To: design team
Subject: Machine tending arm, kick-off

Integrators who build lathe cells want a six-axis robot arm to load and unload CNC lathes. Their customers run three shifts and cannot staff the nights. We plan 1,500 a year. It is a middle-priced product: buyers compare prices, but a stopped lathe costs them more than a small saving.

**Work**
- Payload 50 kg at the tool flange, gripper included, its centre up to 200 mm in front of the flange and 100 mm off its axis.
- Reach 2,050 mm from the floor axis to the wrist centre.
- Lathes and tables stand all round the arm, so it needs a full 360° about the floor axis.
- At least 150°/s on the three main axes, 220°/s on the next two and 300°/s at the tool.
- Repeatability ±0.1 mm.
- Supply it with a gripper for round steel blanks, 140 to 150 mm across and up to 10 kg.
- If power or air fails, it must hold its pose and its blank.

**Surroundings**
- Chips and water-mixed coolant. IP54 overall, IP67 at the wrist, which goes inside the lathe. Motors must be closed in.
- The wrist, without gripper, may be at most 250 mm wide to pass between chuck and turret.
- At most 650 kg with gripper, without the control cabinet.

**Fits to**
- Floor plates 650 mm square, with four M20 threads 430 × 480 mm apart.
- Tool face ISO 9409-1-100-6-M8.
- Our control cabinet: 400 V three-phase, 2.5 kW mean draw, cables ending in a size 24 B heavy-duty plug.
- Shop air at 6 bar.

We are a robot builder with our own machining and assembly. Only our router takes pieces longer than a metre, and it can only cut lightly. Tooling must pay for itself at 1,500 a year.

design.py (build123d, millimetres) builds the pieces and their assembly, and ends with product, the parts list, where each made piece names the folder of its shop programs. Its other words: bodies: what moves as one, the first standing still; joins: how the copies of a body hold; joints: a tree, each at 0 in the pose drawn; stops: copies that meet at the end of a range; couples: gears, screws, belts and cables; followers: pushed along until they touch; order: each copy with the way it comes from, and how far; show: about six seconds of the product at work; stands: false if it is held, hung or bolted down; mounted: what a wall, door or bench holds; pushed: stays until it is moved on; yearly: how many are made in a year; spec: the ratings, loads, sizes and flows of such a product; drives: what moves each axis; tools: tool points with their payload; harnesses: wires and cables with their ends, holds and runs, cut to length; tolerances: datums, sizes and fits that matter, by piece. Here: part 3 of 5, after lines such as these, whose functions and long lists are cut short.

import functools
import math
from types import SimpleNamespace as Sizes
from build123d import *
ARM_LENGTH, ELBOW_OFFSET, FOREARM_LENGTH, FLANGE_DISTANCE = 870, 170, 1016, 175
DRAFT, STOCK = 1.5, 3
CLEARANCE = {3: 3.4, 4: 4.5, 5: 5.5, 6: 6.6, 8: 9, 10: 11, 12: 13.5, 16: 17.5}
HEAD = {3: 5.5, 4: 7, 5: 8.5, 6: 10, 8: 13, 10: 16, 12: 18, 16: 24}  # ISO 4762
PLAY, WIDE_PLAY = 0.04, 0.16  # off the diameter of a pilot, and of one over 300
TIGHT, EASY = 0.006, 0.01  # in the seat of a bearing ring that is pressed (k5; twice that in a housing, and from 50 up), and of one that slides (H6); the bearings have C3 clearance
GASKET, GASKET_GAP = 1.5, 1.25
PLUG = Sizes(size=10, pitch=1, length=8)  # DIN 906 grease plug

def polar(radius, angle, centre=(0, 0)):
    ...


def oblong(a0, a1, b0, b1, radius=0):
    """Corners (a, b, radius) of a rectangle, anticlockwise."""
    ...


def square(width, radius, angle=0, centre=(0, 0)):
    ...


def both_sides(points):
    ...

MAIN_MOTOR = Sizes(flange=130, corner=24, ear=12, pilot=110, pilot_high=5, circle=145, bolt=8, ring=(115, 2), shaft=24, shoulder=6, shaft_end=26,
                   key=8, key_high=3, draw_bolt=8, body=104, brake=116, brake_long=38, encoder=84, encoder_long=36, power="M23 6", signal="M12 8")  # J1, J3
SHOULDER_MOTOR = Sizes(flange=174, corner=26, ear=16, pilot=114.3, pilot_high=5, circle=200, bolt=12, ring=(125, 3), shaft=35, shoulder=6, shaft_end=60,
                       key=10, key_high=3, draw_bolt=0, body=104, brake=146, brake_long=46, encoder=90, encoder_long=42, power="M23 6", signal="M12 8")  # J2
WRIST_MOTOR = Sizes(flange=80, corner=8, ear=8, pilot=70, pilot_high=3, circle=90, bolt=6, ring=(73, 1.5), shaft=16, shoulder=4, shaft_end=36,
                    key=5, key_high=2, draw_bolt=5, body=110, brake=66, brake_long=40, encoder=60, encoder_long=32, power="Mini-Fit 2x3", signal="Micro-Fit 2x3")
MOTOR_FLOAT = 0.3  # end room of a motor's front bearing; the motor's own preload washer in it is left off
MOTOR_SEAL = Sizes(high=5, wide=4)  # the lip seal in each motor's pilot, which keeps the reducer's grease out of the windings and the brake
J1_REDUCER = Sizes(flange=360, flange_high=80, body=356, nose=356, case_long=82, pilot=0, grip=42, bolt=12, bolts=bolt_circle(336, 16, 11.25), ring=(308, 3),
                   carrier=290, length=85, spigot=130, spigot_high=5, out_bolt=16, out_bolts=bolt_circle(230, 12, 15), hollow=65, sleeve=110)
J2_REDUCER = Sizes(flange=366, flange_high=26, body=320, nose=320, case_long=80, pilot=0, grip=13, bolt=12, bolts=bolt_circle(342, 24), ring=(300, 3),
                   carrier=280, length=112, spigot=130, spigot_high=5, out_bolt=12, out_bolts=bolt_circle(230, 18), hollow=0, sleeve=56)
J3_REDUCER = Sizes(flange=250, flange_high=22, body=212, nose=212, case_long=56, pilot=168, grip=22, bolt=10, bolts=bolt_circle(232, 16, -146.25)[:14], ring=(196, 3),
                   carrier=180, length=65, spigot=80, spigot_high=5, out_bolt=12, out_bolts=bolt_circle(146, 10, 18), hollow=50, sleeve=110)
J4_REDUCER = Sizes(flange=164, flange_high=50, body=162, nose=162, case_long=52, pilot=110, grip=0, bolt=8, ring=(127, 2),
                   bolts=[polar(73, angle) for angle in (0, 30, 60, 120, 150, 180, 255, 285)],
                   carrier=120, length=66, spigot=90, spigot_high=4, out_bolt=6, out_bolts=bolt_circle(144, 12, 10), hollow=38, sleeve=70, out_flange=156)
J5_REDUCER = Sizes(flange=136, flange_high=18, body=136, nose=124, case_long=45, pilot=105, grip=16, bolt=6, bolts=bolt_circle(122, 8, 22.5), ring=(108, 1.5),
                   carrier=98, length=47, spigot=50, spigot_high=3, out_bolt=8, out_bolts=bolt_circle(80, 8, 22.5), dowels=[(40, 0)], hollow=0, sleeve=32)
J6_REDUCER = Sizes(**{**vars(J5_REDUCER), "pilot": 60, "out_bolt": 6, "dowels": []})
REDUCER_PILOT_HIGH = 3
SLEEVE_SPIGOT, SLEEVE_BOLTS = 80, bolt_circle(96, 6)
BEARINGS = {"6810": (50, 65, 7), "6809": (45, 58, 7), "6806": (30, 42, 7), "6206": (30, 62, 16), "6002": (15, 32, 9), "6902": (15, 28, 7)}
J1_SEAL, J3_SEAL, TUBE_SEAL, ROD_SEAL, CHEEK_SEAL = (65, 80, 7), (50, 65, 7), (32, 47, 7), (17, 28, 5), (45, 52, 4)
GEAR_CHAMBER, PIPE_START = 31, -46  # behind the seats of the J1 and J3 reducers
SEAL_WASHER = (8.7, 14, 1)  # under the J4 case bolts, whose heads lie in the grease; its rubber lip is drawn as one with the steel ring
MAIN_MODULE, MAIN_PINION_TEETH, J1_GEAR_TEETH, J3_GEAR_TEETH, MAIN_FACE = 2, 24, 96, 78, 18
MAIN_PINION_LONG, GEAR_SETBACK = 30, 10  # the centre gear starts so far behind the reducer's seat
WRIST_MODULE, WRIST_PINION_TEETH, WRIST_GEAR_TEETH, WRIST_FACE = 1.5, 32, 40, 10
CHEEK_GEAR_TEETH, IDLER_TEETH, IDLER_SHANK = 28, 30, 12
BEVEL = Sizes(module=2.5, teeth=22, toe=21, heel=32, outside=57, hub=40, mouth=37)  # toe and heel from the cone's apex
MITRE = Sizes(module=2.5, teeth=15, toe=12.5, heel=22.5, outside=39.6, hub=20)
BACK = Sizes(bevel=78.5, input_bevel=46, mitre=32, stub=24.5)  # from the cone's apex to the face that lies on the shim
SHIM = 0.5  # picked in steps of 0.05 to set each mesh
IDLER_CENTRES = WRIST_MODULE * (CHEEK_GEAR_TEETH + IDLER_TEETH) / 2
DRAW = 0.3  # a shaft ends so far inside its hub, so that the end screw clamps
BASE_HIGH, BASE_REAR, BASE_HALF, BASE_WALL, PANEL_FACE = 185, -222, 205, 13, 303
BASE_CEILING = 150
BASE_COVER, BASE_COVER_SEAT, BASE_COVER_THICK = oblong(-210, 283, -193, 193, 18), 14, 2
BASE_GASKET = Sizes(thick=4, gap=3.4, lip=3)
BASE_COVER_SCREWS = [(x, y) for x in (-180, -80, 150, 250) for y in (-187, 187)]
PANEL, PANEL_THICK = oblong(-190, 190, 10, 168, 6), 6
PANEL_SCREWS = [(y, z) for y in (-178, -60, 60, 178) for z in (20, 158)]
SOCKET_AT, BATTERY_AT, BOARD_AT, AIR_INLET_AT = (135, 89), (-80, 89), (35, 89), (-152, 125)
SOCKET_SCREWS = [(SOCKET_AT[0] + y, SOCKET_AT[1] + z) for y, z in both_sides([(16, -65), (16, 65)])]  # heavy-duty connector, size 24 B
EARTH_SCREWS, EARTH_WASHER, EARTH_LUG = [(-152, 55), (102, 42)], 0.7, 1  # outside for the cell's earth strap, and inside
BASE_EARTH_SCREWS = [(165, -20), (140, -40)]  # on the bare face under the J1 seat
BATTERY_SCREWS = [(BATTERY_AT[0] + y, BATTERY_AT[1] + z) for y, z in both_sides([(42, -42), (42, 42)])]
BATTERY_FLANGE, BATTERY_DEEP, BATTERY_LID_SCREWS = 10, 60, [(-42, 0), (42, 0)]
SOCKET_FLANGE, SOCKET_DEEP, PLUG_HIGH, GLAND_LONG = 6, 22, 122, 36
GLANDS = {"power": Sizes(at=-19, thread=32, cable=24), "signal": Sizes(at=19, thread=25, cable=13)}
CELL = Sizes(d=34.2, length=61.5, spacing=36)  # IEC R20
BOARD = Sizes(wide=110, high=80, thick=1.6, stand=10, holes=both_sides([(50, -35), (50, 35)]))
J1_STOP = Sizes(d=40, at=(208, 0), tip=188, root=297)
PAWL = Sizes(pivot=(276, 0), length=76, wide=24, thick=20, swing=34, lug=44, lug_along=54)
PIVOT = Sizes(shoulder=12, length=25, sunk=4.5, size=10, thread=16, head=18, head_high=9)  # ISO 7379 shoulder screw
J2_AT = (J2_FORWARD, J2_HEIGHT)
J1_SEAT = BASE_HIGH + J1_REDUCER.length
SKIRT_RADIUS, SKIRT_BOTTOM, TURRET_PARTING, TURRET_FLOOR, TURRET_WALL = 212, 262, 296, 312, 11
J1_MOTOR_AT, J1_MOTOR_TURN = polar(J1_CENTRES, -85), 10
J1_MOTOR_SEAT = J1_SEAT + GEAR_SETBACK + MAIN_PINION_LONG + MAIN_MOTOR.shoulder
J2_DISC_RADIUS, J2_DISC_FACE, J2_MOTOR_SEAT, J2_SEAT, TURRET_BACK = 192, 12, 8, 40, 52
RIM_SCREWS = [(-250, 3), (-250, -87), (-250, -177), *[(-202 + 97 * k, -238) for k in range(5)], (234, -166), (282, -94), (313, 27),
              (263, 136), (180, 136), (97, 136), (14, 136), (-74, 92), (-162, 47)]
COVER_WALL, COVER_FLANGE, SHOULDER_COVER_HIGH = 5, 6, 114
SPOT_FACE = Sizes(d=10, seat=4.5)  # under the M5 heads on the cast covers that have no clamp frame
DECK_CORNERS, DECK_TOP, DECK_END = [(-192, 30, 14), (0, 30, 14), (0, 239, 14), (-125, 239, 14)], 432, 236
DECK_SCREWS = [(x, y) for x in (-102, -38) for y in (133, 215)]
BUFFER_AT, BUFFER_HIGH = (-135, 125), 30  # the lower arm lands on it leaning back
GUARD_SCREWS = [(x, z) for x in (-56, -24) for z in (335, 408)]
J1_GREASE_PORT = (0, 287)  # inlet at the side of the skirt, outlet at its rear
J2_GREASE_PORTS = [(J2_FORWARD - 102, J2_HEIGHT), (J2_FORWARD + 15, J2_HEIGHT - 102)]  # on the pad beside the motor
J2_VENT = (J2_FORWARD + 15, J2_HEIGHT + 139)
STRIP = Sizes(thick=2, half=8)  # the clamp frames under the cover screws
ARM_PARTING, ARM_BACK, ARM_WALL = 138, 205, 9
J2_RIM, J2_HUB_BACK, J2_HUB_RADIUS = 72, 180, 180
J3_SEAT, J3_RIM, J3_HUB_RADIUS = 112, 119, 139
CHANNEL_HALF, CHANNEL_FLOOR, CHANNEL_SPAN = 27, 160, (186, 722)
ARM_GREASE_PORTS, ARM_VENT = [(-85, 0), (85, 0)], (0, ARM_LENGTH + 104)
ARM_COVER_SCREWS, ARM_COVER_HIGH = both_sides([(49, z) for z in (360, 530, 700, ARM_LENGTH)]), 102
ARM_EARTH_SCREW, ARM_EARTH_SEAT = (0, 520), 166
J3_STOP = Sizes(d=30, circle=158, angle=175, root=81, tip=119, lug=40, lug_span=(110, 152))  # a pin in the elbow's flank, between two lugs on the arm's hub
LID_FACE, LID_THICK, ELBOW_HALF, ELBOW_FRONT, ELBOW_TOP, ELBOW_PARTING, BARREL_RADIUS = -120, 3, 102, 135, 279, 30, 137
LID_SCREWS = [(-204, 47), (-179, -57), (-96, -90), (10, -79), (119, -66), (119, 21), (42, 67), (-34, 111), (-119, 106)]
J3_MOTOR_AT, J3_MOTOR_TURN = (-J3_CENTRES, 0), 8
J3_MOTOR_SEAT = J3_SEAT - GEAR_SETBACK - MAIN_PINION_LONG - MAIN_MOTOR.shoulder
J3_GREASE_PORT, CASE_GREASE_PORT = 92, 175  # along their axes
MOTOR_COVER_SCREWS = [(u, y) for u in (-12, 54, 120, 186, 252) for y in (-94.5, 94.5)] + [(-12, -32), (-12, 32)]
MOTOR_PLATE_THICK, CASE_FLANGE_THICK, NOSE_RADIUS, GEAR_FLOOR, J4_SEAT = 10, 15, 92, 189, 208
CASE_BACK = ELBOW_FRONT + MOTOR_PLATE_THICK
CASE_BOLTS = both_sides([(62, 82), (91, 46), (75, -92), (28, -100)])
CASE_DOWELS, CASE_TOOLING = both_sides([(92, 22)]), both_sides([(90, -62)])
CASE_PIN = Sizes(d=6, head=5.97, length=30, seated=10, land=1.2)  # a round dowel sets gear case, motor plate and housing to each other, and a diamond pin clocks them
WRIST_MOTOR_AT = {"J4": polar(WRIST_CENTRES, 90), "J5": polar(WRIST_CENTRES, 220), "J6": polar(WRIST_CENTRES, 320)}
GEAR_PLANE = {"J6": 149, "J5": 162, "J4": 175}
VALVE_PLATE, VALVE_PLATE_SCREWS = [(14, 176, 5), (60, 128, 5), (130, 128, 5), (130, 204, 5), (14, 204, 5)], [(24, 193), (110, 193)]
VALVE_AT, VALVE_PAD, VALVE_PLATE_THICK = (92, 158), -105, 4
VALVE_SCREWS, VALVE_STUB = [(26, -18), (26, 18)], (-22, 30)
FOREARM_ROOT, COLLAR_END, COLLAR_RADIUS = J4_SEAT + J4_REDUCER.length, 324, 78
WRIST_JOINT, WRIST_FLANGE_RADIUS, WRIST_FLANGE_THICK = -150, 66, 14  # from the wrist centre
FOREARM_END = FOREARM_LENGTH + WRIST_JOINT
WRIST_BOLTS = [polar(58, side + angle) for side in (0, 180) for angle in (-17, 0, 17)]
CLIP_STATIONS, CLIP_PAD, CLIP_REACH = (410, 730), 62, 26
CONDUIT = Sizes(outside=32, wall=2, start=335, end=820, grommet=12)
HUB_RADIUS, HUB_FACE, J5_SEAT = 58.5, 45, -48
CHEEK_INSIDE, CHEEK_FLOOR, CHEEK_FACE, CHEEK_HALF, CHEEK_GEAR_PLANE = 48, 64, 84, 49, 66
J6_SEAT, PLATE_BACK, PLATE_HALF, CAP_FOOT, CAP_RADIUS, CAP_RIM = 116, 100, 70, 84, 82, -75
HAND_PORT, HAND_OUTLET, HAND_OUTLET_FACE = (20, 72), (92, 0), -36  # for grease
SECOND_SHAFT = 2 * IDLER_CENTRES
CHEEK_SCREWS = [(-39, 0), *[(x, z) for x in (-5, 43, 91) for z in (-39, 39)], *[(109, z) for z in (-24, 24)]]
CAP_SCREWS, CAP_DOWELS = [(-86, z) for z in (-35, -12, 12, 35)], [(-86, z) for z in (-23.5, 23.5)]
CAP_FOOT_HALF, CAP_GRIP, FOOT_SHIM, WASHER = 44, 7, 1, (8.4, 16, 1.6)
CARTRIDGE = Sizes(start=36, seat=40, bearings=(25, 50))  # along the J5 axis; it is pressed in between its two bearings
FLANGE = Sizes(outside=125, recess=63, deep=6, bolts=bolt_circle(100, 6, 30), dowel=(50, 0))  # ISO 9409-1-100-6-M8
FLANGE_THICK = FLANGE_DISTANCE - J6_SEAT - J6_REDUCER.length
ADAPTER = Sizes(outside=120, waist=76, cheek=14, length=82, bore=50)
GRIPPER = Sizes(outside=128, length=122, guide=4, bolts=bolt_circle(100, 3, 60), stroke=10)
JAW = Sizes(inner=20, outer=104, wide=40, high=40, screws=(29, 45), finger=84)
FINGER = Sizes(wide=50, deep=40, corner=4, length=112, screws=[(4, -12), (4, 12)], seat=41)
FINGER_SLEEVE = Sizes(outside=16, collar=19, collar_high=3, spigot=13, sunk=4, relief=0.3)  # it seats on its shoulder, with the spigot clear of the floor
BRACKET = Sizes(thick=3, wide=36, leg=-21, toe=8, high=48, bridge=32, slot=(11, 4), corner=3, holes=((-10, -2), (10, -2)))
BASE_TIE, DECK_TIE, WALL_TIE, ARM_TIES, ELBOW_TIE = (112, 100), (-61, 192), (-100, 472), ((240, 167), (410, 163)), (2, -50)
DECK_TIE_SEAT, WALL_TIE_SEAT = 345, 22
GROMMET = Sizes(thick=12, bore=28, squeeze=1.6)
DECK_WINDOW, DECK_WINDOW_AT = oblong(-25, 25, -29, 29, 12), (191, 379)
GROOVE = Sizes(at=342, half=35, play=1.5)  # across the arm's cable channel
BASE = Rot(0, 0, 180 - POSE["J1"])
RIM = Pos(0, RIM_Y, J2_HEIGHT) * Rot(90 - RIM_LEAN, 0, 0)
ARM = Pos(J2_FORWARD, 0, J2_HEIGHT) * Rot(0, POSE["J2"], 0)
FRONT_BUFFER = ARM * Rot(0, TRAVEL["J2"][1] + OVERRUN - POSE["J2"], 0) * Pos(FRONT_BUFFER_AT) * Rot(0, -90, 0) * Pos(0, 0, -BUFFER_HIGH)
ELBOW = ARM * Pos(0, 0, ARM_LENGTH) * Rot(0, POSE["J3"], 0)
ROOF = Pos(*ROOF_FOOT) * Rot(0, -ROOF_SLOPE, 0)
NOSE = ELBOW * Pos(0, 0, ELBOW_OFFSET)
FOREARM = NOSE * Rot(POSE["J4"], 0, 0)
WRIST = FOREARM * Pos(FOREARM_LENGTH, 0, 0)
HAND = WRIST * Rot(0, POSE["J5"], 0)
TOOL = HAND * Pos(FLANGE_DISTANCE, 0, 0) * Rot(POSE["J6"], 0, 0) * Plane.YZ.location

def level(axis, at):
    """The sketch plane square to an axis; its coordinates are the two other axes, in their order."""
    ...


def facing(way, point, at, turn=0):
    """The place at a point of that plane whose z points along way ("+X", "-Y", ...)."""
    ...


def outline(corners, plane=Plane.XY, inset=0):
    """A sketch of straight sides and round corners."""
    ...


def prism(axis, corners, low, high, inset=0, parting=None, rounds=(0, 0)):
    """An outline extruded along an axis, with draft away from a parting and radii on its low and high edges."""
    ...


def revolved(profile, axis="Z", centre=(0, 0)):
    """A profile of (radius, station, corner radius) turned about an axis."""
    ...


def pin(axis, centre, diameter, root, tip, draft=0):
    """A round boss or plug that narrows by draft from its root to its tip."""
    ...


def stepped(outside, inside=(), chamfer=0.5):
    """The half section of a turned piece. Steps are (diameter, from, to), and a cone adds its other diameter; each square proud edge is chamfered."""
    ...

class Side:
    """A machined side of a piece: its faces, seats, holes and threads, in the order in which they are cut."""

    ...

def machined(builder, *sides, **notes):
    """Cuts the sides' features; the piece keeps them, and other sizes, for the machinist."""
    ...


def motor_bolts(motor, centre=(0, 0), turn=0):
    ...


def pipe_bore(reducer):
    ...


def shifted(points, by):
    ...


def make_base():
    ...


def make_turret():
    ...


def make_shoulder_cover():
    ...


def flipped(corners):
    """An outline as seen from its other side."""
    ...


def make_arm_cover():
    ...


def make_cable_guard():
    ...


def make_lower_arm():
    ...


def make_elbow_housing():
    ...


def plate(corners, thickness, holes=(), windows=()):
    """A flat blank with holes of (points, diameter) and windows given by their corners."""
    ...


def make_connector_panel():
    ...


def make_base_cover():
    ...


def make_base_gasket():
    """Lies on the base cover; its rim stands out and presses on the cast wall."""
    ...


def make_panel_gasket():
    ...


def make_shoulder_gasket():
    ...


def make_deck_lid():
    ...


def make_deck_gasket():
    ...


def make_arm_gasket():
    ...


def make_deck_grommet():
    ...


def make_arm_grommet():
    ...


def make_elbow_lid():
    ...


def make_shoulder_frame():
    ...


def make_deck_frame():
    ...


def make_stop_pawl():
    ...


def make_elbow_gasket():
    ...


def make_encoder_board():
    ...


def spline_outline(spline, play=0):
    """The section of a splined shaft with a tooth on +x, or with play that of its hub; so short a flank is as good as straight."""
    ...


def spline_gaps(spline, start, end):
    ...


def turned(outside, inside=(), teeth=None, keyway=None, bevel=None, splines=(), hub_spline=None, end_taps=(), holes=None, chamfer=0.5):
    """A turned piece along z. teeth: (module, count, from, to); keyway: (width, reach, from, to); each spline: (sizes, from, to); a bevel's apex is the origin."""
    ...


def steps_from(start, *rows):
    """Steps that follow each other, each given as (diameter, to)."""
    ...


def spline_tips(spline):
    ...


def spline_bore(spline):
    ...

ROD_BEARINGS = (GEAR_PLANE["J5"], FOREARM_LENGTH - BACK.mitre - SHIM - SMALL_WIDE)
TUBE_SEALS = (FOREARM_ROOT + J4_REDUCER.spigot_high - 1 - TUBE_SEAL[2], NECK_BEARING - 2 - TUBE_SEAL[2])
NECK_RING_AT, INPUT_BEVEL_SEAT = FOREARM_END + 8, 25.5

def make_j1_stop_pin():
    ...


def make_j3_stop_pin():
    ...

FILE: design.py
def make_finger_sleeve():
    """Takes the screw's force off the acetal, and the grip's moment into the jaw."""
    s = FINGER_SLEEVE
    foot, top = s.relief - s.sunk, FINGER.seat + s.collar_high
    return turned(steps_from(foot, (s.spigot - PLAY, 0), (s.outside - PLAY, FINGER.seat), (s.collar, top)), [(CLEARANCE[8], foot, top)], chamfer=0.3)


def make_tool_flange():
    def holes():
        face = Side("tool face", "+Z")
        face.drill(J6_REDUCER.out_bolts, CLEARANCE[6], FLANGE_THICK, -0.5)
        face.bore(11, FLANGE_THICK, FLANGE_THICK - 6.5, J6_REDUCER.out_bolts, cored=CLEARANCE[6])
        face.drill([FLANGE.dowel], 8, FLANGE_THICK, FLANGE_THICK - 9, ream=True)
        face.notch("J6", FLANGE.outside / 2, FLANGE_THICK)
        threads = Side("tool threads", "+Z")
        threads.tap(FLANGE.bolts, 8, FLANGE_THICK, FLANGE_THICK + 3)
        return [face, threads]

    floor = FLANGE_THICK - FLANGE.deep
    return turned([(FLANGE.outside, 0, FLANGE_THICK)], [(J6_REDUCER.spigot, 0, floor), (FLANGE.recess, floor, FLANGE_THICK)], holes=holes)


def make_tool_adapter():
    a = ADAPTER

    def holes():
        rear = Side("flange holes", "-Z")
        rear.drill(FLANGE.bolts, CLEARANCE[8], 0, a.cheek + 1)
        rear.drill([FLANGE.dowel], 8, 0, 9, ream=True)
        front = Side("gripper face", "+Z")
        front.drill(FLANGE.bolts, 14.5, a.length, a.length - a.cheek - 1)
        front.tap(GRIPPER.bolts, 8, a.length, a.cheek + 3)
        return [rear, front]

    outside = [(FLANGE.recess - PLAY, -5, 0), (a.outside, 0, a.cheek), (a.waist, a.cheek, a.length - a.cheek), (a.outside, a.length - a.cheek, a.length)]
    return turned(outside, [(a.bore, -5, a.length)], holes=holes)


# ================================================================ pieces from bar and tube
def make_jaw():
    half = JAW.wide / 2
    with BuildPart() as jaw:
        add(prism("Z", oblong(JAW.inner, JAW.outer, -half, half), 0, JAW.high))
        top = Side("finger side", "+Z")
        top.face(oblong(JAW.inner - 12, 62, -half - 28, half + 28, 26), 16, stock=JAW.high - 16)
        top.bore(FINGER_SLEEVE.spigot, JAW.high, JAW.high - FINGER_SLEEVE.sunk, shifted(FINGER.screws, (JAW.finger, 0)))
        top.tap(shifted(FINGER.screws, (JAW.finger, 0)), 8, JAW.high, 18.5)
        under = Side("slide side", "-Z")
        under.face(oblong(78, JAW.outer + 28, -half - 28, half + 28, 26), 14, stock=14)
        under.drill([(x, 0) for x in JAW.screws], CLEARANCE[8], 0, 17)
        return machined(jaw, top, under)


def make_finger():
    half = FINGER.wide / 2
    with BuildPart() as finger:
        add(prism("Z", oblong(-FINGER.deep / 2, FINGER.deep / 2, -half, half, FINGER.corner), 0, FINGER.length))
        tip = Side("tip", "+Z")
        tip.face(oblong(-66, -12, -half - 28, half + 28, 26), FINGER.length - 25, stock=25)
        tip.bore(FINGER_SLEEVE.collar + 0.5, FINGER.length, FINGER.seat, FINGER.screws)
        holes = Side("sleeve holes", "-Z")
        holes.drill(FINGER.screws, FINGER_SLEEVE.outside, 0, FINGER.seat + 1)
        return machined(finger, tip, holes)


def make_conduit():
    with BuildPart() as conduit:
        with BuildSketch(level("Z", CONDUIT.start)):
            Circle(CONDUIT.outside / 2)
            Circle(CONDUIT.outside / 2 - CONDUIT.wall, mode=Mode.SUBTRACT)
        extrude(amount=CONDUIT.end - CONDUIT.start)
    return conduit.part


# ================================================================ bought parts
RUN = 0.02  # gap between the parts of a unit that turn on each other


@functools.cache
def make_screw(size, length):
    with BuildPart() as screw:
        head, tip = HEAD[size] / 2, min(0.12 * size, 0.6)
        revolve(outline([(0, -length), (size / 2 - tip, -length), (size / 2, tip - length), (size / 2, 0), (head, 0), (head, 0.9 * size), (head - 0.09 * size, size), (0, size)], Plane.XZ), Axis.Z)
        with BuildSketch(level("Z", size)):
            RegularPolygon(0.4 * size, 6, major_radius=False)
        extrude(amount=-0.55 * size, mode=Mode.SUBTRACT)
    return screw.part


def make_ring(bore, outside, width):
    return revolved(oblong(bore / 2, outside / 2, 0, width))


def make_dowel(d, length):
    return revolved(stepped([(d, 0, length)], chamfer=0.6))


def make_diamond_pin():
    """The head bears on two lands only. It is pressed in with x toward the round dowel, so that the holes may be 0.07 off their distance."""
    p = CASE_PIN
    waist, half = p.d / 2 - 0.8, p.land / 2
    high, head = math.sqrt(p.head ** 2 - p.land ** 2) / 2, p.length - p.seated
    tip = high * waist / (waist - half)
    with BuildPart() as locator:
        add(make_dowel(p.d + 2 * TIGHT, p.length))
        with BuildSketch():
            Circle(p.d)
            Circle(p.head / 2, mode=Mode.SUBTRACT)
        extrude(amount=head, mode=Mode.SUBTRACT)
        with BuildSketch():
            Circle(p.d)
            Polygon((waist, 0), (0, tip), (-waist, 0), (0, -tip), mode=Mode.SUBTRACT)
        extrude(amount=head, mode=Mode.SUBTRACT)
    return locator.part


def make_pawl_screw():
    p = PIVOT
    with BuildPart() as screw:
        add(revolved(stepped(steps_from(-p.thread, (p.size, 0), (p.shoulder - PLAY, p.length), (p.head, p.length + p.head_high)))))
        with BuildSketch(level("Z", p.length + p.head_high)):
            RegularPolygon(3, 6, major_radius=False)
        extrude(amount=-5, mode=Mode.SUBTRACT)
    return screw.part


def make_grease_plug():
    with BuildPart() as plug:
        add(pin("Z", (0, 0), PLUG.size, -PLUG.length, 0))
        with BuildSketch():
            RegularPolygon(2.5, 6, major_radius=False)
        extrude(amount=-4, mode=Mode.SUBTRACT)
    return plug.part


def make_o_ring(bore, cord):
    with BuildPart() as ring:
        Torus((bore + cord) / 2, cord / 2)
    return ring.part


def ring_groove(ring, way):
    """The groove in the face at z = 0 that squeezes an O-ring by a fifth."""
    bore, cord = ring
    return revolved(oblong(bore / 2 - 0.15 * cord, bore / 2 + 1.15 * cord, *sorted((0, way * 0.8 * cord))))


def make_shaft_seal(bore, outside, width):
    """Its back lies on z = 0; the open side and the lip face the grease."""
    r, far, high = bore / 2, outside / 2, (outside - bore) / 2
    return revolved([(r + 0.2 * high, 0), (far + 0.15, 0), (far + 0.15, width), (far - 0.2 * high, width), (far - 0.2 * high, 0.25 * width), (r + 0.4 * high, 0.25 * width),
                     (r + 0.3 * high, 0.85 * width), (r + 0.1 * high, 0.85 * width), (r - 0.35, 0.7 * width)])


def make_pipe_bush(reducer):
    """Pushed into a cable pipe's mouth, which it rounds."""
    r = pipe_bore(reducer) / 2
    return revolved([(r - 1.5, -10, 1), (r - 0.3, -10), (r + RUN, -9), (r + RUN, 0), (r + 4, 0), (r + 4, 4, 1), (r - 1.5, 4, 4)])


def make_v_ring(shaft, fitted):
    """Stretched over its shaft, with the lip pressed against the face opposite."""
    r = shaft / 2 - 0.5
    return revolved([(r, 0), (r + 6.5, 0), (r + 6.5, fitted - 3), (r + 3, fitted - 3), (r + 9, fitted - 1), (r + 9, fitted + 0.4), (r + 6, fitted + 0.4), (r, fitted - 2)])


def make_bearing_ring(name, outer):
    bore, outside, width = BEARINGS[name]
    track, rib = bore / 2 + 0.16 * (outside - bore) + outer * RUN, 0.08 * (outside - bore)
    seat, lead = (outside / 2, -0.4) if outer else (bore / 2, 0.4)
    return revolved([(seat + lead, 0), (track, 0), (track, 0.3 * width), (track + rib, 0.5 * width), (track, 0.7 * width), (track, width), (seat + lead, width), (seat, width - 0.4), (seat, 0.4)])


def journal(motor):
    return motor.shaft / 2 + 2


def make_stator(motor):
    reach = motor.circle / 2 - HEAD[motor.bolt] / 2 - 2
    race, room = journal(motor) + 10, 0.3 * motor.flange
    with BuildPart() as stator:
        add(prism("Z", square(motor.flange - 2, 0), -motor.body, -1))
        add(prism("Z", square(2 * reach, 0, 45), -motor.body, 0), mode=Mode.INTERSECT)
        add(prism("Z", square(motor.flange, motor.corner), -motor.ear, 0))
        add(revolved(stepped([(motor.pilot - PLAY, -1, motor.pilot_high)])))
        back = -motor.body
        add(revolved([(0, back), (race, back), (race, back + 12), (room, back + 12), (room, -16), (race - 3, -16), (race - 3, -14), (race, -14), (race, MOTOR_FLOAT - 2),
                      (race - 9.5, MOTOR_FLOAT - 2), (race - 9.5, 9), (0, 9)]), mode=Mode.SUBTRACT)
        add([pin("Z", bolt, CLEARANCE[motor.bolt], -motor.ear, 0) for bolt in motor_bolts(motor)], mode=Mode.SUBTRACT)
        add(ring_groove(motor.ring, -1), mode=Mode.SUBTRACT)
        add(pin("Z", (0, 0), 2 * (journal(motor) + MOTOR_SEAL.high), motor.pilot_high - MOTOR_SEAL.wide, motor.pilot_high), mode=Mode.SUBTRACT)
    return stator.part


def make_motor_seal(motor):
    return make_shaft_seal(2 * journal(motor), 2 * (journal(motor) + MOTOR_SEAL.high), MOTOR_SEAL.wide)


def make_motor_bearing(motor):
    return make_ring(2 * (journal(motor) + RUN), 2 * (journal(motor) + 10 - RUN), 12 - 2 * RUN)


def make_rotor(motor):
    r, magnets, back = journal(motor), 0.3 * motor.flange - 0.8, -motor.body
    tail = back - motor.brake_long - 10
    with BuildPart() as rotor:
        revolve(outline([(0, tail), (r, tail), (r, back + 12), (r + 3, back + 12), (r + 3, back + 16), (magnets, back + 16), (magnets, -20), (r + 3, -20), (r + 3, -14), (r, -14),
                         (r, motor.shoulder), (motor.shaft / 2, motor.shoulder), (motor.shaft / 2, motor.shaft_end - 0.5), (motor.shaft / 2 - 0.5, motor.shaft_end),
                         (0, motor.shaft_end)], Plane.XZ), Axis.Z)
        with BuildSketch(Plane.YZ):
            with Locations((0, (motor.shoulder + motor.shaft_end) / 2)):
                SlotOverall(motor.shaft_end - motor.shoulder - 3, motor.key, rotation=90)
        extrude(amount=motor.shaft / 2 + motor.key_high)
        if motor.draw_bolt:
            add(pin("Z", (0, 0), motor.draw_bolt, motor.shaft_end - 2.5 * motor.draw_bolt, motor.shaft_end), mode=Mode.SUBTRACT)
    return rotor.part


def socket_mouths(motor):
    """Where the power plug and the encoder plug enter; both face +x."""
    stand = 16 if motor.flange > 100 else 5
    return (motor.brake / 2 + stand, 0, -motor.body - motor.brake_long / 2), (motor.encoder / 2 + stand, 0, -motor.body - motor.brake_long - motor.encoder_long / 2)


def make_brake(motor):
    x, _, z = socket_mouths(motor)[0]
    with BuildPart() as brake:
        add(pin("Z", (0, 0), motor.brake, -motor.body - motor.brake_long, -motor.body))
        add(pin("X", (0, z), 23, 0, x) if motor.power.startswith("M23") else prism("X", oblong(-6, 6, z - 8, z + 8), 0, x))
        add(pin("Z", (0, 0), 2 * journal(motor) + 1, -motor.body - motor.brake_long, -motor.body), mode=Mode.SUBTRACT)
    return brake.part


def make_encoder(motor):
    x, _, z = socket_mouths(motor)[1]
    front = -motor.body - motor.brake_long
    with BuildPart() as encoder:
        add(revolved([(0, front - motor.encoder_long), (motor.encoder / 2, front - motor.encoder_long, 6), (motor.encoder / 2, front), (0, front)]))
        add(pin("X", (0, z), 12, 0, x) if motor.signal.startswith("M12") else prism("X", oblong(-4.5, 4.5, z - 6, z + 6), 0, x))
        add(pin("Z", (0, 0), 2 * journal(motor) + 1, front - 11, front), mode=Mode.SUBTRACT)
    return encoder.part


def pin_ring(reducer, gap=0):
    """The bore of a reducer's case, with the ring that stands between its two main bearings."""
    r, start, end = reducer.carrier / 2 + RUN - gap, round(0.3 * reducer.case_long) - gap, round(0.7 * reducer.case_long) + gap
    return [(r, start), (r - 4, start), (r - 4, end), (r, end)]


def input_seat(reducer, gap=0):
    """The outline of a reducer's input where it runs in the carrier."""
    r, end = reducer.sleeve / 2 + gap, round(0.55 * reducer.length)
    return [(r, 8 - gap), (r + 3, 8 - gap), (r + 3, 16 + gap), (r, 16 + gap), (r, end + bool(gap))]


def make_reducer_case(reducer):
    r, pilot = reducer.carrier / 2 + RUN, (reducer.pilot - PLAY) / 2
    lip = min(r, pilot - 5) if reducer.pilot else r
    back = [(r, 2), (lip, 2), (lip, -REDUCER_PILOT_HIGH), (pilot, -REDUCER_PILOT_HIGH), (pilot, 0)][2 * (lip == r):] if reducer.pilot else [(r, 0)]
    step = [(reducer.body / 2, reducer.flange_high)] * (reducer.body < reducer.flange)
    flange = (reducer.flange - (WIDE_PLAY if reducer.flange > 300 else PLAY)) / 2
    with BuildPart() as case:
        revolve(outline([*back, (flange - 0.8, 0), (flange, 0.8), (flange, reducer.flange_high), *step, (reducer.nose / 2, reducer.case_long), (r, reducer.case_long),
                         *pin_ring(reducer)[::-1]], Plane.XZ), Axis.Z)
        hole, head = CLEARANCE[reducer.bolt] / 2, HEAD[reducer.bolt] / 2 + 0.5
        if reducer.grip:
            with Locations(*[(*bolt, reducer.length) for bolt in reducer.bolts]):
                CounterBoreHole(hole, head, reducer.length - reducer.grip, reducer.length)
        else:
            with Locations(*reducer.bolts):
                Hole(reducer.bolt / 2, 2 * reducer.bolt)
        add(ring_groove(reducer.ring, 1), mode=Mode.SUBTRACT)
    return case.part


def make_reducer_carrier(reducer):
    r, face, top, hollow = reducer.carrier / 2, reducer.length, reducer.length + reducer.spigot_high, reducer.hollow / 2
    spigot = (reducer.spigot - PLAY) / 2
    flange = [(r, reducer.case_long + 1), (reducer.out_flange / 2, reducer.case_long + 1), (reducer.out_flange / 2, face)] if hasattr(reducer, "out_flange") else [(r, face)]
    mouth = [(hollow + 2.5, top), (hollow + 2.5, top - 3), (hollow + 0.5, top - 3), (hollow, top - 3.5)] if hollow else [(0, top)]
    if reducer is J4_REDUCER:
        rim, floor = TUBE_SEAL[1] / 2, TUBE_SEALS[0] - J4_SEAT
        mouth = [(rim + 0.6, top), (rim, top - 0.6), (rim, floor), (hollow, floor)]
    seat = input_seat(reducer, RUN)
    with BuildPart() as carrier:
        revolve(outline([(seat[0][0], 3), (r, 3), *pin_ring(reducer, RUN), *flange, (spigot, face), (spigot, top - 0.6), (spigot - 0.6, top), *mouth, (hollow, seat[-1][1]),
                         *seat[::-1]], Plane.XZ), Axis.Z)
        add([pin("Z", bolt, reducer.out_bolt, face - 2 * reducer.out_bolt, face) for bolt in reducer.out_bolts], mode=Mode.SUBTRACT)
        for dowel in getattr(reducer, "dowels", ()):
            add(pin("Z", dowel, 8, face - 10.5, face), mode=Mode.SUBTRACT)
    return carrier.part


def reducer_input(reducer, bore, tail):
    seat = input_seat(reducer)
    return revolved([*tail, *seat, (bore / 2, seat[-1][1])])


def make_geared_input(reducer):
    bore, spigot, face = reducer.hollow + 4, (SLEEVE_SPIGOT - PLAY) / 2, -GEAR_SETBACK
    with BuildPart() as sleeve:
        add(reducer_input(reducer, bore, [(bore / 2, face - 5), (spigot, face - 5), (spigot, face), (reducer.sleeve / 2, face)]))
        add([pin("Z", bolt, 6, face, face + 12) for bolt in SLEEVE_BOLTS], mode=Mode.SUBTRACT)
    return sleeve.part


def make_keyed_input(reducer, start, bore, key, reach):
    with BuildPart() as sleeve:
        add(reducer_input(reducer, bore, [(bore / 2, start + 0.6), (bore / 2 + 0.6, start), (reducer.sleeve / 2, start)]))
        add(prism("Z", oblong(0, reach, -key / 2, key / 2), start, reducer.length), mode=Mode.SUBTRACT)
    return sleeve.part


def make_splined_input(reducer, spline, start):
    bore = spline_bore(spline)
    with BuildPart() as sleeve:
        add(reducer_input(reducer, bore, [(bore / 2, start + 0.6), (bore / 2 + 0.6, start), (reducer.sleeve / 2, start)]))
        add(prism("Z", spline_outline(spline, spline.play), start, reducer.length), mode=Mode.SUBTRACT)
    return sleeve.part

def make_shaft_input(reducer, gear, spline, seat, shoulder, end, screw):
    root = shoulder - 5
    tail = [(spline_tips(spline) / 2, end), (spline_tips(spline) / 2, root), (seat / 2, root), (seat / 2, shoulder), (gear.hub / 2, shoulder), (gear.hub / 2, shoulder + 3),
            (reducer.sleeve / 2, shoulder + 3)]
    with BuildPart() as shaft:
        add(reducer_input(reducer, 0, [(0, end), *tail]))
        add(spline_gaps(spline, end, root - 0.5), mode=Mode.SUBTRACT)
        add(pin("Z", (0, 0), screw, end, end + 2.5 * screw), mode=Mode.SUBTRACT)
    return shaft.part


def make_buffer():
    return revolved([(0, -15), (5, -15), (5, 0), (20, 0), (20, BUFFER_HIGH, 6), (0, BUFFER_HIGH)])


def make_socket():
    with BuildPart() as socket:
        add(plate(oblong(-21.5, 21.5, -70, 70, 4), SOCKET_FLANGE, [(shifted(SOCKET_SCREWS, (-SOCKET_AT[0], -SOCKET_AT[1])), CLEARANCE[4])]))
        add(prism("Z", oblong(-21.5, 21.5, -60, 60, 4), SOCKET_FLANGE, 29))
        add(prism("Z", oblong(-17, 17, -52, 52, 2), -SOCKET_DEEP, 40))
        for y in (-45, 45):  # locking levers
            add([prism("Z", oblong(x - 1.5, x + 1.5, y - 7, y + 7), 12, 46) for x in (-23, 23)])
    return socket.part


def make_main_plug():
    with BuildPart() as plug:
        add(prism("X", [(-60, 29), (60, 29), (60, 70, 20), (45, PLUG_HIGH, 8), (-45, PLUG_HIGH, 8), (-60, 70, 20)], -21.5, 21.5))
        add(prism("Z", oblong(-17, 17, -52, 52, 2), 29, 40), mode=Mode.SUBTRACT)
        add([pin("Z", (0, gland.at), gland.thread, PLUG_HIGH - 10, PLUG_HIGH) for gland in GLANDS.values()], mode=Mode.SUBTRACT)
    return plug.part


def make_gland(size):
    r = size / 2
    with BuildPart() as gland:
        revolve(outline([(0, -8), (r, -8), (r, 22), (r + 1.5, 22), (r + 1.5, GLAND_LONG, 5), (0, GLAND_LONG)], Plane.XZ), Axis.Z)
        with BuildSketch(Plane.XY, Plane.XY.offset(16)):
            RegularPolygon(r + 2, 6, major_radius=False)
        extrude(amount=8)
    return gland.part


def make_air_inlet():
    with BuildPart() as union:
        revolve(outline([(2, -20), (7, -20), (7, 22), (2, 22)], Plane.XZ), Axis.Z)
        with BuildSketch():
            RegularPolygon(8.5, 6, major_radius=False)
            Circle(2, mode=Mode.SUBTRACT)
        extrude(amount=8)
    return union.part


def make_hex_spacer(flats, size, high, stud=0):
    with BuildPart() as spacer:
        with BuildSketch():
            RegularPolygon(flats / 2, 6, major_radius=False)
        extrude(amount=high)
        add(pin("Z", (0, 0), size, 3 * bool(stud), high), mode=Mode.SUBTRACT)
        if stud:
            add(pin("Z", (0, 0), size, -stud, 0))
    return spacer.part


CELLS = both_sides([(CELL.spacing / 2, -CELL.spacing / 2), (CELL.spacing / 2, CELL.spacing / 2)])


def make_battery_box():
    with BuildPart() as box:
        add(plate(square(96, 5), BATTERY_FLANGE, [(shifted(BATTERY_SCREWS, (-BATTERY_AT[0], -BATTERY_AT[1])), CLEARANCE[4]), (BATTERY_LID_SCREWS, 4)]))
        add(prism("Z", square(77, 20), -BATTERY_DEEP, 0))
        add([pin("Z", cell, CELL.d + 0.4, BATTERY_FLANGE - CELL.length, BATTERY_FLANGE) for cell in CELLS], mode=Mode.SUBTRACT)
    return box.part


def make_battery_lid():
    return plate(square(96, 36), 5, [(BATTERY_LID_SCREWS, CLEARANCE[4])])


VALVE_PORTS, VALVE_INSIDE = [(-24, 13, 37), (-10, 13, 37)], (-34, -52)


def make_valve():
    with BuildPart() as valve:
        add(plate([(-30, -24, 3), (33, -24, 3), (33, 24, 3), (-6, 24), (-6, 44, 3), (-36, 44, 3), (-36, -14, 3)], 5, [(VALVE_SCREWS, CLEARANCE[4])]))
        add(prism("Z", oblong(-32, 14, -16, 16, 2), 5, 28))
        add(prism("Z", oblong(14, 40, -11, 11, 2), 5, 32))
        add(pin("Z", VALVE_STUB, 22, VALVE_INSIDE[1] - 8, 0))
        add([pin("X", (y, 14), 10, -46, -30) for y in (-8, 8)])  # silencers
        for x, y, z in VALVE_PORTS:  # push-in elbows
            add([pin("Z", (x, 0), 10, 26, z), pin("Y", (x, z), 12, -7, y)])
    return valve.part


def make_conduit_clip():
    """A P-clip on its pad; the conduit runs along x."""
    r = CONDUIT.outside / 2
    with BuildPart() as clip:
        add(pin("X", (CLIP_REACH, r + 2), 2 * r + 4, -7.5, 7.5))
        add(plate(oblong(-7.5, 7.5, -8, CLIP_REACH), 3, [([(0, 0)], CLEARANCE[6])]))
        add(pin("X", (CLIP_REACH, r + 2), 2 * r, -8, 8), mode=Mode.SUBTRACT)
    return clip.part


def make_conduit_grommet():
    r, far, seat = CONDUIT.grommet / 2, CONDUIT.outside / 2, CONDUIT.outside / 2 - CONDUIT.wall + 0.2
    return revolved([(r, -4, 2), (far, -4, 2), (far, 0), (seat, 0), (seat, 11), (seat - 1, 12), (r, 12)])


GRIPPER_PORTS, PORT_LONG = [Rot(0, 0, angle) * Pos(GRIPPER.outside / 2 + 7, 0, 22) * Rot(0, 135, 0) for angle in (55, 75)], 18


def slide(gap, ends):
    """The T of a base jaw, or with a gap its guideway."""
    top = GRIPPER.length
    tee = [(-16 - gap, top - 24 - gap), (16 + gap, top - 24 - gap), (16 + gap, top - 12 + gap), (11 + gap, top - 12 + gap), (11 + gap, top + GRIPPER.guide),
           (-11 - gap, top + GRIPPER.guide), (-11 - gap, top - 12 + gap), (-16 - gap, top - 12 + gap)]
    return prism("X", tee, 20 - ends, 54 + ends)


def make_gripper_body():
    r, top = GRIPPER.outside / 2, GRIPPER.length
    with BuildPart() as body:
        revolve(outline([(0, -3), ((ADAPTER.bore - PLAY) / 2, -3), ((ADAPTER.bore - PLAY) / 2, 0), (r, 0, 2), (r, top - 2), (r - 2, top), (0, top)], Plane.XZ), Axis.Z)
        guideway = slide(RUN, GRIPPER.stroke / 2)
        with PolarLocations(0, 3):
            add(guideway, mode=Mode.SUBTRACT)
        for bolt in GRIPPER.bolts:
            add([pin("Z", bolt, CLEARANCE[8], 0, top), pin("Z", bolt, 14.5, 68, top)], mode=Mode.SUBTRACT)
        for port in GRIPPER_PORTS:  # push-in fittings, bent 45 degrees
            add([pin("Z", (0, 0), 9, -9, 0).rotate(Axis.Y, -45).moved(port), pin("Z", (0, 0), 12, -4, PORT_LONG).moved(port)])
    return body.part


def make_gripper_slide():
    top = GRIPPER.length + GRIPPER.guide
    with BuildPart() as jaw:
        add(slide(0, 0))
        add([pin("Z", (x, 0), 8, top - 18, top) for x in JAW.screws], mode=Mode.SUBTRACT)
    return jaw.part


# ================================================================ places
def up(at):
    return Pos(0, 0, at)


def point(place, *local):
    return [round(value, 4) for value in (place * Pos(*(local or (0, 0, 0)))).position]


def way(place, *local):
    return [round(value, 8) for value in (place * Pos(*(local or (0, 0, 1)))).position - place.position]


def in_mesh(place, teeth, wheel, wheel_teeth):
    """Turns a gear's place about its own axis until a gap meets the wheel's tooth."""
    here, there = (place * up(20)).position, (wheel * up(20)).position
    seen = [(frame.inverse() * Pos(other)).position for frame, other in ((wheel, here), (place, there))]
    contact = [math.degrees(math.atan2(spot.Y, spot.X)) for spot in seen]
    running = [Vector(way(frame, *polar(1, angle + 90), 0)) for frame, angle in zip((wheel, place), contact)]
    return place * Rot(0, 0, contact[1] - contact[0] * wheel_teeth / teeth * round(running[0].dot(running[1])) + 180 / teeth)


OVER = Rot(180, 0, 0)
PANEL_AT = BASE * facing("+X", (0, 0), PANEL_FACE + GASKET_GAP)
SOCKET, BATTERY, AIR_INLET = (PANEL_AT * Pos(*at, PANEL_THICK) for at in (SOCKET_AT, BATTERY_AT, AIR_INLET_AT))
BOARD_PLACE = PANEL_AT * Pos(*BOARD_AT, -BOARD.stand) * Rot(0, 180, 0)
GUARD = facing("-Y", J2_AT, DECK_END)
ARM_COVER = ARM * facing("+Y", (0, 0), ARM_BACK)
LID = ELBOW * facing("-Y", (0, 0), LID_FACE)
VALVE_SEAT = ELBOW * facing("-Y", (0, 0), VALVE_PAD)
VALVE = VALVE_SEAT * Pos(*VALVE_AT, VALVE_PLATE_THICK)
WRIST_LID = HAND * facing("+Y", (0, 0), CHEEK_FACE)
GRIPPER_AT = TOOL * up(ADAPTER.length)
SLIDES = [GRIPPER_AT * Rot(0, 0, 120 * k) for k in range(3)]
JAWS = [place * up(GRIPPER.length + GRIPPER.guide) for place in SLIDES]
FINGERS = [place * Pos(JAW.finger, 0, JAW.high) for place in JAWS]
FINGER_SLEEVES = [finger * Pos(*screw) for finger in FINGERS for screw in FINGER.screws]
PAWL_AT = BASE * Pos(*PAWL.pivot, BASE_HIGH) * Rot(0, 0, 180 - PAWL.swing)
FOOT = HAND * facing("+X", (0, 0), CAP_FOOT)
CLIPS = [FOREARM * Pos(x, -CLIP_REACH, CLIP_PAD) for x in CLIP_STATIONS]
CONDUIT_AT = FOREARM * facing("+X", (0, CLIP_PAD + CONDUIT.outside / 2 + 2), 0)
DECK_GROMMET, ARM_GROMMET = facing("+X", DECK_WINDOW_AT, -GROMMET.thick), ARM * Pos(0, (CHANNEL_FLOOR + ARM_BACK + GASKET_GAP) / 2, GROOVE.at)
GROMMETS = [CONDUIT_AT * up(CONDUIT.start), CONDUIT_AT * up(CONDUIT.end) * OVER]

# Each reducer stands on its seat, with z toward its output.
REDUCERS = {"J1": J1_REDUCER, "J2": J2_REDUCER, "J3": J3_REDUCER, "J4": J4_REDUCER, "J5": J5_REDUCER, "J6": J6_REDUCER}
CASE = {"J1": facing("-Z", (0, 0), J1_SEAT), "J2": facing("+Y", J2_AT, J2_SEAT), "J3": ELBOW * facing("+Y", (0, 0), J3_SEAT),
        "J4": NOSE * facing("+X", (0, 0), J4_SEAT), "J5": WRIST * facing("-Y", (0, 0), J5_SEAT), "J6": HAND * facing("+X", (0, 0), J6_SEAT)}
CARRIER = {"J1": BASE * CASE["J1"], "J2": ARM * facing("+Y", (0, 0), J2_SEAT), "J3": ARM * facing("+Y", (0, ARM_LENGTH), J3_SEAT),
           "J4": FOREARM * facing("+X", (0, 0), J4_SEAT), "J5": HAND * facing("-Y", (0, 0), J5_SEAT), "J6": TOOL * up(J6_SEAT - FLANGE_DISTANCE)}

# The wrist's gear train, from the forearm's line outward.
SHAFTS = FOREARM * facing("+X", (0, 0), 0)
APEX = SHAFTS * up(FOREARM_LENGTH) * OVER
J5_BEVEL = in_mesh(WRIST * facing("-Y", (0, 0), 0), BEVEL.teeth, APEX, BEVEL.teeth)
CROSS = in_mesh(WRIST * facing("+Y", (0, 0), 0), MITRE.teeth, APEX, MITRE.teeth)
IDLER = in_mesh(HAND * facing("+Y", (IDLER_CENTRES, 0), 0), IDLER_TEETH, CROSS, CHEEK_GEAR_TEETH)
SECOND = in_mesh(HAND * facing("+Y", (SECOND_SHAFT, 0), 0), CHEEK_GEAR_TEETH, IDLER, IDLER_TEETH)
J6_MITRE = in_mesh(HAND * facing("+X", (0, 0), SECOND_SHAFT), MITRE.teeth, SECOND, MITRE.teeth)
INPUT = {"J1": CASE["J1"], "J2": CASE["J2"], "J3": CASE["J3"], "J4": SHAFTS * up(J4_SEAT), "J5": J5_BEVEL * up(-J5_SEAT), "J6": J6_MITRE * up(J6_SEAT - SECOND_SHAFT)}
J5_SHAFT_END, J6_SHAFT_END = J5_SEAT + INPUT_BEVEL_SEAT + DRAW, SECOND_SHAFT - J6_SEAT + MITRE.toe + DRAW
J5_SHOULDER, J6_SHOULDER = J5_SEAT + BACK.input_bevel + SHIM, SECOND_SHAFT - J6_SEAT + BACK.mitre + SHIM

# Each motor stands on its flange, with z along its shaft and x toward its sockets.
MOTORS = {"J1": MAIN_MOTOR, "J2": SHOULDER_MOTOR, "J3": MAIN_MOTOR, "J4": WRIST_MOTOR, "J5": WRIST_MOTOR, "J6": WRIST_MOTOR}
MOTOR = {"J1": facing("-Z", J1_MOTOR_AT, J1_MOTOR_SEAT, 180 - J1_MOTOR_TURN), "J2": facing("+Y", J2_AT, J2_MOTOR_SEAT, 180),
         "J3": ELBOW * facing("+Y", J3_MOTOR_AT, J3_MOTOR_SEAT, -J3_MOTOR_TURN),
         **{axis: NOSE * facing("+X", at, ELBOW_FRONT, -90) for axis, at in WRIST_MOTOR_AT.items()}}
ROTOR = {"J1": in_mesh(MOTOR["J1"], MAIN_PINION_TEETH, INPUT["J1"], J1_GEAR_TEETH), "J2": facing("+Y", J2_AT, J2_MOTOR_SEAT),
         "J3": in_mesh(MOTOR["J3"], MAIN_PINION_TEETH, INPUT["J3"], J3_GEAR_TEETH),
         **{axis: in_mesh(MOTOR[axis], WRIST_PINION_TEETH, SHAFTS, WRIST_GEAR_TEETH) for axis in WRIST_MOTOR_AT}}
MAIN, SHOULDER, SMALL = ("J1", "J3"), ("J2",), ("J4", "J5", "J6")


def motor_bearings(axes):
    return [MOTOR[axis] * up(at + RUN) for axis in axes for at in (-14, -MOTORS[axis].body)]


def motor_rings(axes):
    return [MOTOR[axis] * up(-0.4 * MOTORS[axis].ring[1]) for axis in axes]


def motor_seals(axes):
    return [MOTOR[axis] * up(MOTORS[axis].pilot_high - MOTOR_SEAL.wide) for axis in axes]


def case_ring(axis):
    return CASE[axis] * up(0.4 * REDUCERS[axis].ring[1])


def heads(place, points, at):
    """Screws at the points of a place, their heads on z = at and toward +z."""
    return [place * Pos(*spot, at) for spot in points]


def heads_under(place, points, at):
    return [head * OVER for head in heads(place, points, at)]


EARTH_SEATS = [*heads(PANEL_AT, EARTH_SCREWS[:1], PANEL_THICK), *heads_under(PANEL_AT, EARTH_SCREWS[1:], 0), *heads_under(BASE, BASE_EARTH_SCREWS, BASE_CEILING),
               ARM * facing("+Y", ARM_EARTH_SCREW, ARM_EARTH_SEAT)]
TIES = [BASE * Pos(*BASE_TIE, BASE_CEILING) * OVER, Pos(*DECK_TIE, DECK_TIE_SEAT), *[ARM * facing("+Y", (0, z), seat, -90) for z, seat in ARM_TIES],
        facing("-Y", WALL_TIE, WALL_TIE_SEAT)]
POST = ELBOW * facing("-Y", ELBOW_TIE, J3_MOTOR_SEAT - 10, 180)
SMALL_BEARINGS = [*[SHAFTS * up(at) for at in ROD_BEARINGS], *[shaft * up(at) for shaft in (CROSS, SECOND) for at in CARTRIDGE.bearings]]
SLEEVE_BEARING = SHAFTS * up(GEAR_FLOOR + 1)
CASE_PINS = heads(CASE["J4"], CASE_DOWELS, ELBOW_FRONT - CASE_PIN.seated - J4_SEAT)
J4_BOLT_SEATS = heads_under(CASE["J4"], J4_REDUCER.bolts, GEAR_FLOOR - J4_SEAT)
MITRE_SHIMS = [APEX * up(BACK.mitre), CROSS * up(BACK.stub), SECOND * up(BACK.stub), J6_MITRE * up(BACK.mitre)]
BEVEL_SHIMS = [APEX * up(BACK.bevel), J5_BEVEL * up(BACK.input_bevel)]
CAP_SEATS, FOOT_SEATS = heads(CARRIER["J5"], J5_REDUCER.out_bolts, J5_REDUCER.length + CAP_GRIP), heads(CASE["J6"], CAP_SCREWS, 0)
PIPE_MOUTHS = {"J1": [CARRIER["J1"] * up(PIPE_START) * OVER, CARRIER["J1"] * up(J1_REDUCER.length + J1_REDUCER.spigot_high)],
               "J3": [CARRIER["J3"] * up(PIPE_START) * OVER, CARRIER["J3"] * up(ARM_BACK - J3_SEAT)]}
GEAR_END = up(CHEEK_GEAR_PLANE + WRIST_FACE)
SHAFT_ENDS = [SHAFTS * up(GEAR_PLANE["J6"]) * OVER, *[gear * up(MITRE.toe) * OVER for gear in (APEX, J6_MITRE)], *[gear * GEAR_END for gear in (CROSS, SECOND, IDLER)]]
PINION_ENDS = [ROTOR[axis] * up(WRIST_MOTOR.shaft_end + 1) for axis in SMALL]
HEAVY_ENDS = [*[ROTOR[axis] * up(MAIN_MOTOR.shaft_end + DRAW) for axis in MAIN], J5_BEVEL * up(INPUT_BEVEL_SEAT) * OVER]
# Each of the six baths has an inlet and an outlet. Shaft seals on the J5 tube and the J6 rod keep the forearm dry.
GREASE_PLUGS = [facing("-Y", J1_GREASE_PORT, -SKIRT_RADIUS), *[facing("-Y", port, J2_MOTOR_SEAT - STOCK) for port in J2_GREASE_PORTS],
                *[ARM * facing("+Y", port, J2_HUB_BACK) for port in ARM_GREASE_PORTS], ELBOW * facing("-Z", (0, J3_GREASE_PORT), 1 - BARREL_RADIUS),
                NOSE * facing("+Z", (CASE_GREASE_PORT, 0), NOSE_RADIUS), WRIST * facing("+X", (0, 0), HUB_RADIUS - 0.5),
                facing("-X", J1_GREASE_PORT, -SKIRT_RADIUS), ARM * facing("+Y", ARM_VENT, ARM_BACK + 4), ELBOW * facing("+X", (J3_GREASE_PORT, 0), ELBOW_FRONT),
                NOSE * facing("-Z", (CASE_GREASE_PORT, 0), -NOSE_RADIUS), WRIST * facing("-Z", (0, 0), 0.5 - HUB_RADIUS),
                facing("-Y", J2_VENT, J2_DISC_FACE), HAND * facing("-Z", HAND_PORT, -CHEEK_HALF), HAND * facing("-Z", HAND_OUTLET, HAND_OUTLET_FACE)]

# Socket cap screws, class 12.9: size, length, places, and the body of each (one name stands for all).
SCREWS = {
    "Base cover screw": (5, 14, heads_under(BASE, BASE_COVER_SCREWS, BASE_COVER_SEAT - BASE_GASKET.gap - BASE_COVER_THICK), "base"),
    "Panel screw": (6, 16, heads(PANEL_AT, PANEL_SCREWS, PANEL_THICK), "base"),
    "Socket screw": (4, 12, heads(PANEL_AT, SOCKET_SCREWS, PANEL_THICK + SOCKET_FLANGE), "base"),
    "Battery box screw": (4, 16, heads(PANEL_AT, BATTERY_SCREWS, PANEL_THICK + BATTERY_FLANGE), "base"),
    "Battery lid screw": (4, 14, heads(BATTERY, BATTERY_LID_SCREWS, BATTERY_FLANGE + 5), "base"),
    "Board screw": (3, 6, heads(BOARD_PLACE, BOARD.holes, BOARD.thick), "base"),
    "Earth screw": (6, 8, [seat * up(EARTH_WASHER + EARTH_LUG * bool(k)) for k, seat in enumerate(EARTH_SEATS)], ["base"] * 4 + ["arm"]),
    "J1 carrier bolt": (16, 60, heads_under(BASE, J1_REDUCER.out_bolts, BASE_CEILING), "base"),
    "J1 case bolt": (12, 60, heads(CASE["J1"], J1_REDUCER.bolts, J1_REDUCER.grip), "turret"),
    "J1 gear screw": (6, 20, heads_under(INPUT["J1"], SLEEVE_BOLTS, 7 - GEAR_SETBACK - MAIN_FACE), "J1 input"),
    "J1 motor bolt": (8, 25, heads_under(MOTOR["J1"], motor_bolts(MAIN_MOTOR), -MAIN_MOTOR.ear), "turret"),
    "J2 case bolt": (12, 30, heads(CASE["J2"], J2_REDUCER.bolts, J2_REDUCER.grip), "turret"),
    "J2 carrier bolt": (12, 35, heads(CARRIER["J2"], J2_REDUCER.out_bolts, J2_REDUCER.length + 15), "arm"),
    "J2 motor bolt": (12, 35, heads_under(MOTOR["J2"], motor_bolts(SHOULDER_MOTOR), -SHOULDER_MOTOR.ear), "turret"),
    "Shoulder cover screw": (6, 20, heads(RIM, RIM_SCREWS, GASKET_GAP + COVER_FLANGE + STRIP.thick), "turret"),
    "Deck lid screw": (5, 14, heads(up(DECK_TOP), DECK_SCREWS, GASKET_GAP + LID_THICK + STRIP.thick), "turret"),
    "Guard screw": (8, 20, [facing("+Y", screw, DECK_END + 11) for screw in GUARD_SCREWS], "turret"),
    "Arm cover screw": (5, 14, heads(ARM_COVER, flipped(ARM_COVER_SCREWS), GASKET_GAP + SPOT_FACE.seat), "arm"),
    "J3 carrier bolt": (12, 35, heads(CARRIER["J3"], J3_REDUCER.out_bolts, J3_REDUCER.length + 15), "arm"),
    "J3 case bolt": (10, 40, heads(CASE["J3"], J3_REDUCER.bolts, J3_REDUCER.grip), "elbow"),
    "J3 gear screw": (6, 20, heads_under(INPUT["J3"], SLEEVE_BOLTS, 7 - GEAR_SETBACK - MAIN_FACE), "J3 input"),
    "J3 motor bolt": (8, 25, heads_under(MOTOR["J3"], motor_bolts(MAIN_MOTOR), -MAIN_MOTOR.ear), "elbow"),
    "Elbow lid screw": (6, 20, heads(LID, LID_SCREWS, GASKET_GAP + LID_THICK + STRIP.thick), "elbow"),
    "Motor cover screw": (5, 14, heads(ELBOW * ROOF, MOTOR_COVER_SCREWS, GASKET_GAP + SPOT_FACE.seat), "elbow"),
    "Valve plate screw": (6, 16, heads(VALVE_SEAT, VALVE_PLATE_SCREWS, VALVE_PLATE_THICK), "elbow"),
    "Valve screw": (4, 10, heads(VALVE, VALVE_SCREWS, 5), "elbow"),
    "Gear case bolt": (8, 40, heads(CASE["J4"], CASE_BOLTS, CASE_BACK + CASE_FLANGE_THICK - J4_SEAT), "elbow"),
    "Wrist motor bolt": (6, 16, [head for axis in SMALL for head in heads_under(MOTOR[axis], motor_bolts(WRIST_MOTOR), -WRIST_MOTOR.ear)], "elbow"),
    "J4 case bolt": (8, 30, [seat * up(SEAL_WASHER[2]) for seat in J4_BOLT_SEATS], "elbow"),
    "Forearm bolt": (6, 60, heads(SHAFTS, J4_REDUCER.out_bolts, COLLAR_END), "forearm"),
    "Wrist bolt": (8, 30, heads(SHAFTS, WRIST_BOLTS, FOREARM_END + WRIST_FLANGE_THICK), "forearm"),
    "Clip screw": (6, 12, [clip * up(3) for clip in CLIPS], "forearm"),
    "J5 case bolt": (6, 25, heads(CASE["J5"], J5_REDUCER.bolts, J5_REDUCER.grip), "forearm"),
    "Cap bolt": (8, 20, [seat * up(WASHER[2]) for seat in CAP_SEATS], "hand"),
    "Cap foot bolt": (8, 50, [seat * up(WASHER[2]) for seat in FOOT_SEATS], "hand"),
    "Wrist lid screw": (4, 12, heads(WRIST_LID, CHEEK_SCREWS, GASKET_GAP + LID_THICK), "hand"),
    "J6 case bolt": (6, 25, heads(CASE["J6"], J6_REDUCER.bolts, J6_REDUCER.grip), "hand"),
    "Flange bolt": (6, 14, heads(TOOL, J6_REDUCER.out_bolts, -6.5), "tool"),
    "Adapter bolt": (8, 25, heads(TOOL, FLANGE.bolts, ADAPTER.cheek), "tool"),
    "Gripper bolt": (8, 80, heads(GRIPPER_AT, GRIPPER.bolts, 68), "tool"),
    "Jaw screw": (8, 30, [jaw * Pos(x, 0, 16) for jaw in JAWS for x in JAW.screws], [f"jaw {k}" for k in (1, 1, 2, 2, 3, 3)]),
    "Finger screw": (8, 60, [sleeve * up(FINGER.seat + FINGER_SLEEVE.collar_high) for sleeve in FINGER_SLEEVES], [f"jaw {k}" for k in (1, 1, 2, 2, 3, 3)]),
    "Bracket screw": (5, 10, [head for tie in (*TIES, POST) for head in heads(tie, BRACKET.holes, BRACKET.thick)], ["base"] * 2 + ["turret"] * 2 + ["arm"] * 4 + ["turret"] * 2 + ["elbow"] * 2),
    "End screw": (5, 12, [end * up(1.5) for end in SHAFT_ENDS], ["J6 rod", "J6 rod", "J6 input", "cross shaft", "second shaft", "hand"]),
    "Pinion screw": (5, 12, [end * up(1.5) for end in PINION_ENDS], [f"{axis} rotor" for axis in SMALL]),
    "Draw bolt": (8, 20, [end * up(4) for end in HEAVY_ENDS], ["J1 rotor", "J3 rotor", "J5 input"]),
}


def screws(name):
    size, length, places, _ = SCREWS[name]
    return [place * make_screw(size, length) for place in places]


def copies(piece, places):
    return [place * piece for place in places]


SQUEEZED = up((GASKET_GAP - GASKET) / 2)

if __name__ == "__main__":
    assembly = Compound(children=[
        BASE * make_base(),  # Base-1
        PAWL_AT * make_stop_pawl(),  # Stop pawl-1
        PAWL_AT * up(-PIVOT.sunk) * make_pawl_screw(),  # Pawl screw-1
        BASE * up(BASE_COVER_SEAT - (BASE_GASKET.gap + BASE_GASKET.thick) / 2) * make_base_gasket(),  # Base gasket-1
        BASE * up(BASE_COVER_SEAT - BASE_GASKET.gap - BASE_COVER_THICK) * make_base_cover(),  # Base cover-1
        PANEL_AT * make_connector_panel(),  # Connector panel-1
        PANEL_AT * up(-GASKET_GAP) * SQUEEZED * make_panel_gasket(),  # Panel gasket-1
        SOCKET * make_socket(),  # Main socket-1
        SOCKET * make_main_plug(),  # Main plug-1
        SOCKET * Pos(0, GLANDS["power"].at, PLUG_HIGH) * make_gland(GLANDS["power"].thread),  # Power gland-1
        SOCKET * Pos(0, GLANDS["signal"].at, PLUG_HIGH) * make_gland(GLANDS["signal"].thread),  # Signal gland-1
        *copies(make_ring(6.4, 11, EARTH_WASHER), EARTH_SEATS),  # Earth washer
        AIR_INLET * make_air_inlet(),  # Air inlet-1
        AIR_INLET * up(-PANEL_THICK - 5) * make_hex_spacer(17, 14, 5),  # Air inlet nut-1
        BATTERY * make_battery_box(),  # Battery box-1
        BATTERY * up(BATTERY_FLANGE) * make_battery_lid(),  # Battery lid-1
        *copies(pin("Z", (0, 0), CELL.d, 0, CELL.length), heads(BATTERY, CELLS, BATTERY_FLANGE - CELL.length)),  # Cell
        BOARD_PLACE * make_encoder_board(),  # Encoder board-1
        *copies(make_hex_spacer(5.5, 3, BOARD.stand, PANEL_THICK), heads(BOARD_PLACE, BOARD.holes, -BOARD.stand)),  # Board spacer
        Pos() * make_turret(),  # Turret-1
        Pos(*J1_STOP.at, J1_STOP.tip) * make_j1_stop_pin(),  # J1 stop pin-1
        RIM * SQUEEZED * make_shoulder_gasket(),  # Shoulder gasket-1
        RIM * up(GASKET_GAP) * make_shoulder_cover(),  # Shoulder cover-1
        RIM * up(GASKET_GAP + COVER_FLANGE) * make_shoulder_frame(),  # Shoulder frame-1
        up(DECK_TOP) * SQUEEZED * make_deck_gasket(),  # Deck gasket-1
        up(DECK_TOP + GASKET_GAP) * make_deck_lid(),  # Deck lid-1
        up(DECK_TOP + GASKET_GAP + LID_THICK) * make_deck_frame(),  # Deck frame-1
        *copies(make_buffer(), [Pos(*BUFFER_AT, DECK_TOP), FRONT_BUFFER]),  # J2 buffer
        GUARD * make_cable_guard(),  # Cable guard-1
        ARM * make_lower_arm(),  # Lower arm-1
        ARM_COVER * SQUEEZED * make_arm_gasket(),  # Arm gasket-1
        ARM_COVER * up(GASKET_GAP) * make_arm_cover(),  # Arm cover-1
        DECK_GROMMET * make_deck_grommet(),  # Deck grommet-1
        ARM_GROMMET * make_arm_grommet(),  # Arm grommet-1
        ELBOW * make_elbow_housing(),  # Elbow housing-1
        ELBOW * facing("+Y", polar(J3_STOP.circle, J3_STOP.angle), J3_STOP.root) * make_j3_stop_pin(),  # J3 stop pin-1
        LID * SQUEEZED * make_elbow_gasket(),  # Elbow gasket-1
        LID * up(GASKET_GAP) * make_elbow_lid(),  # Elbow lid-1
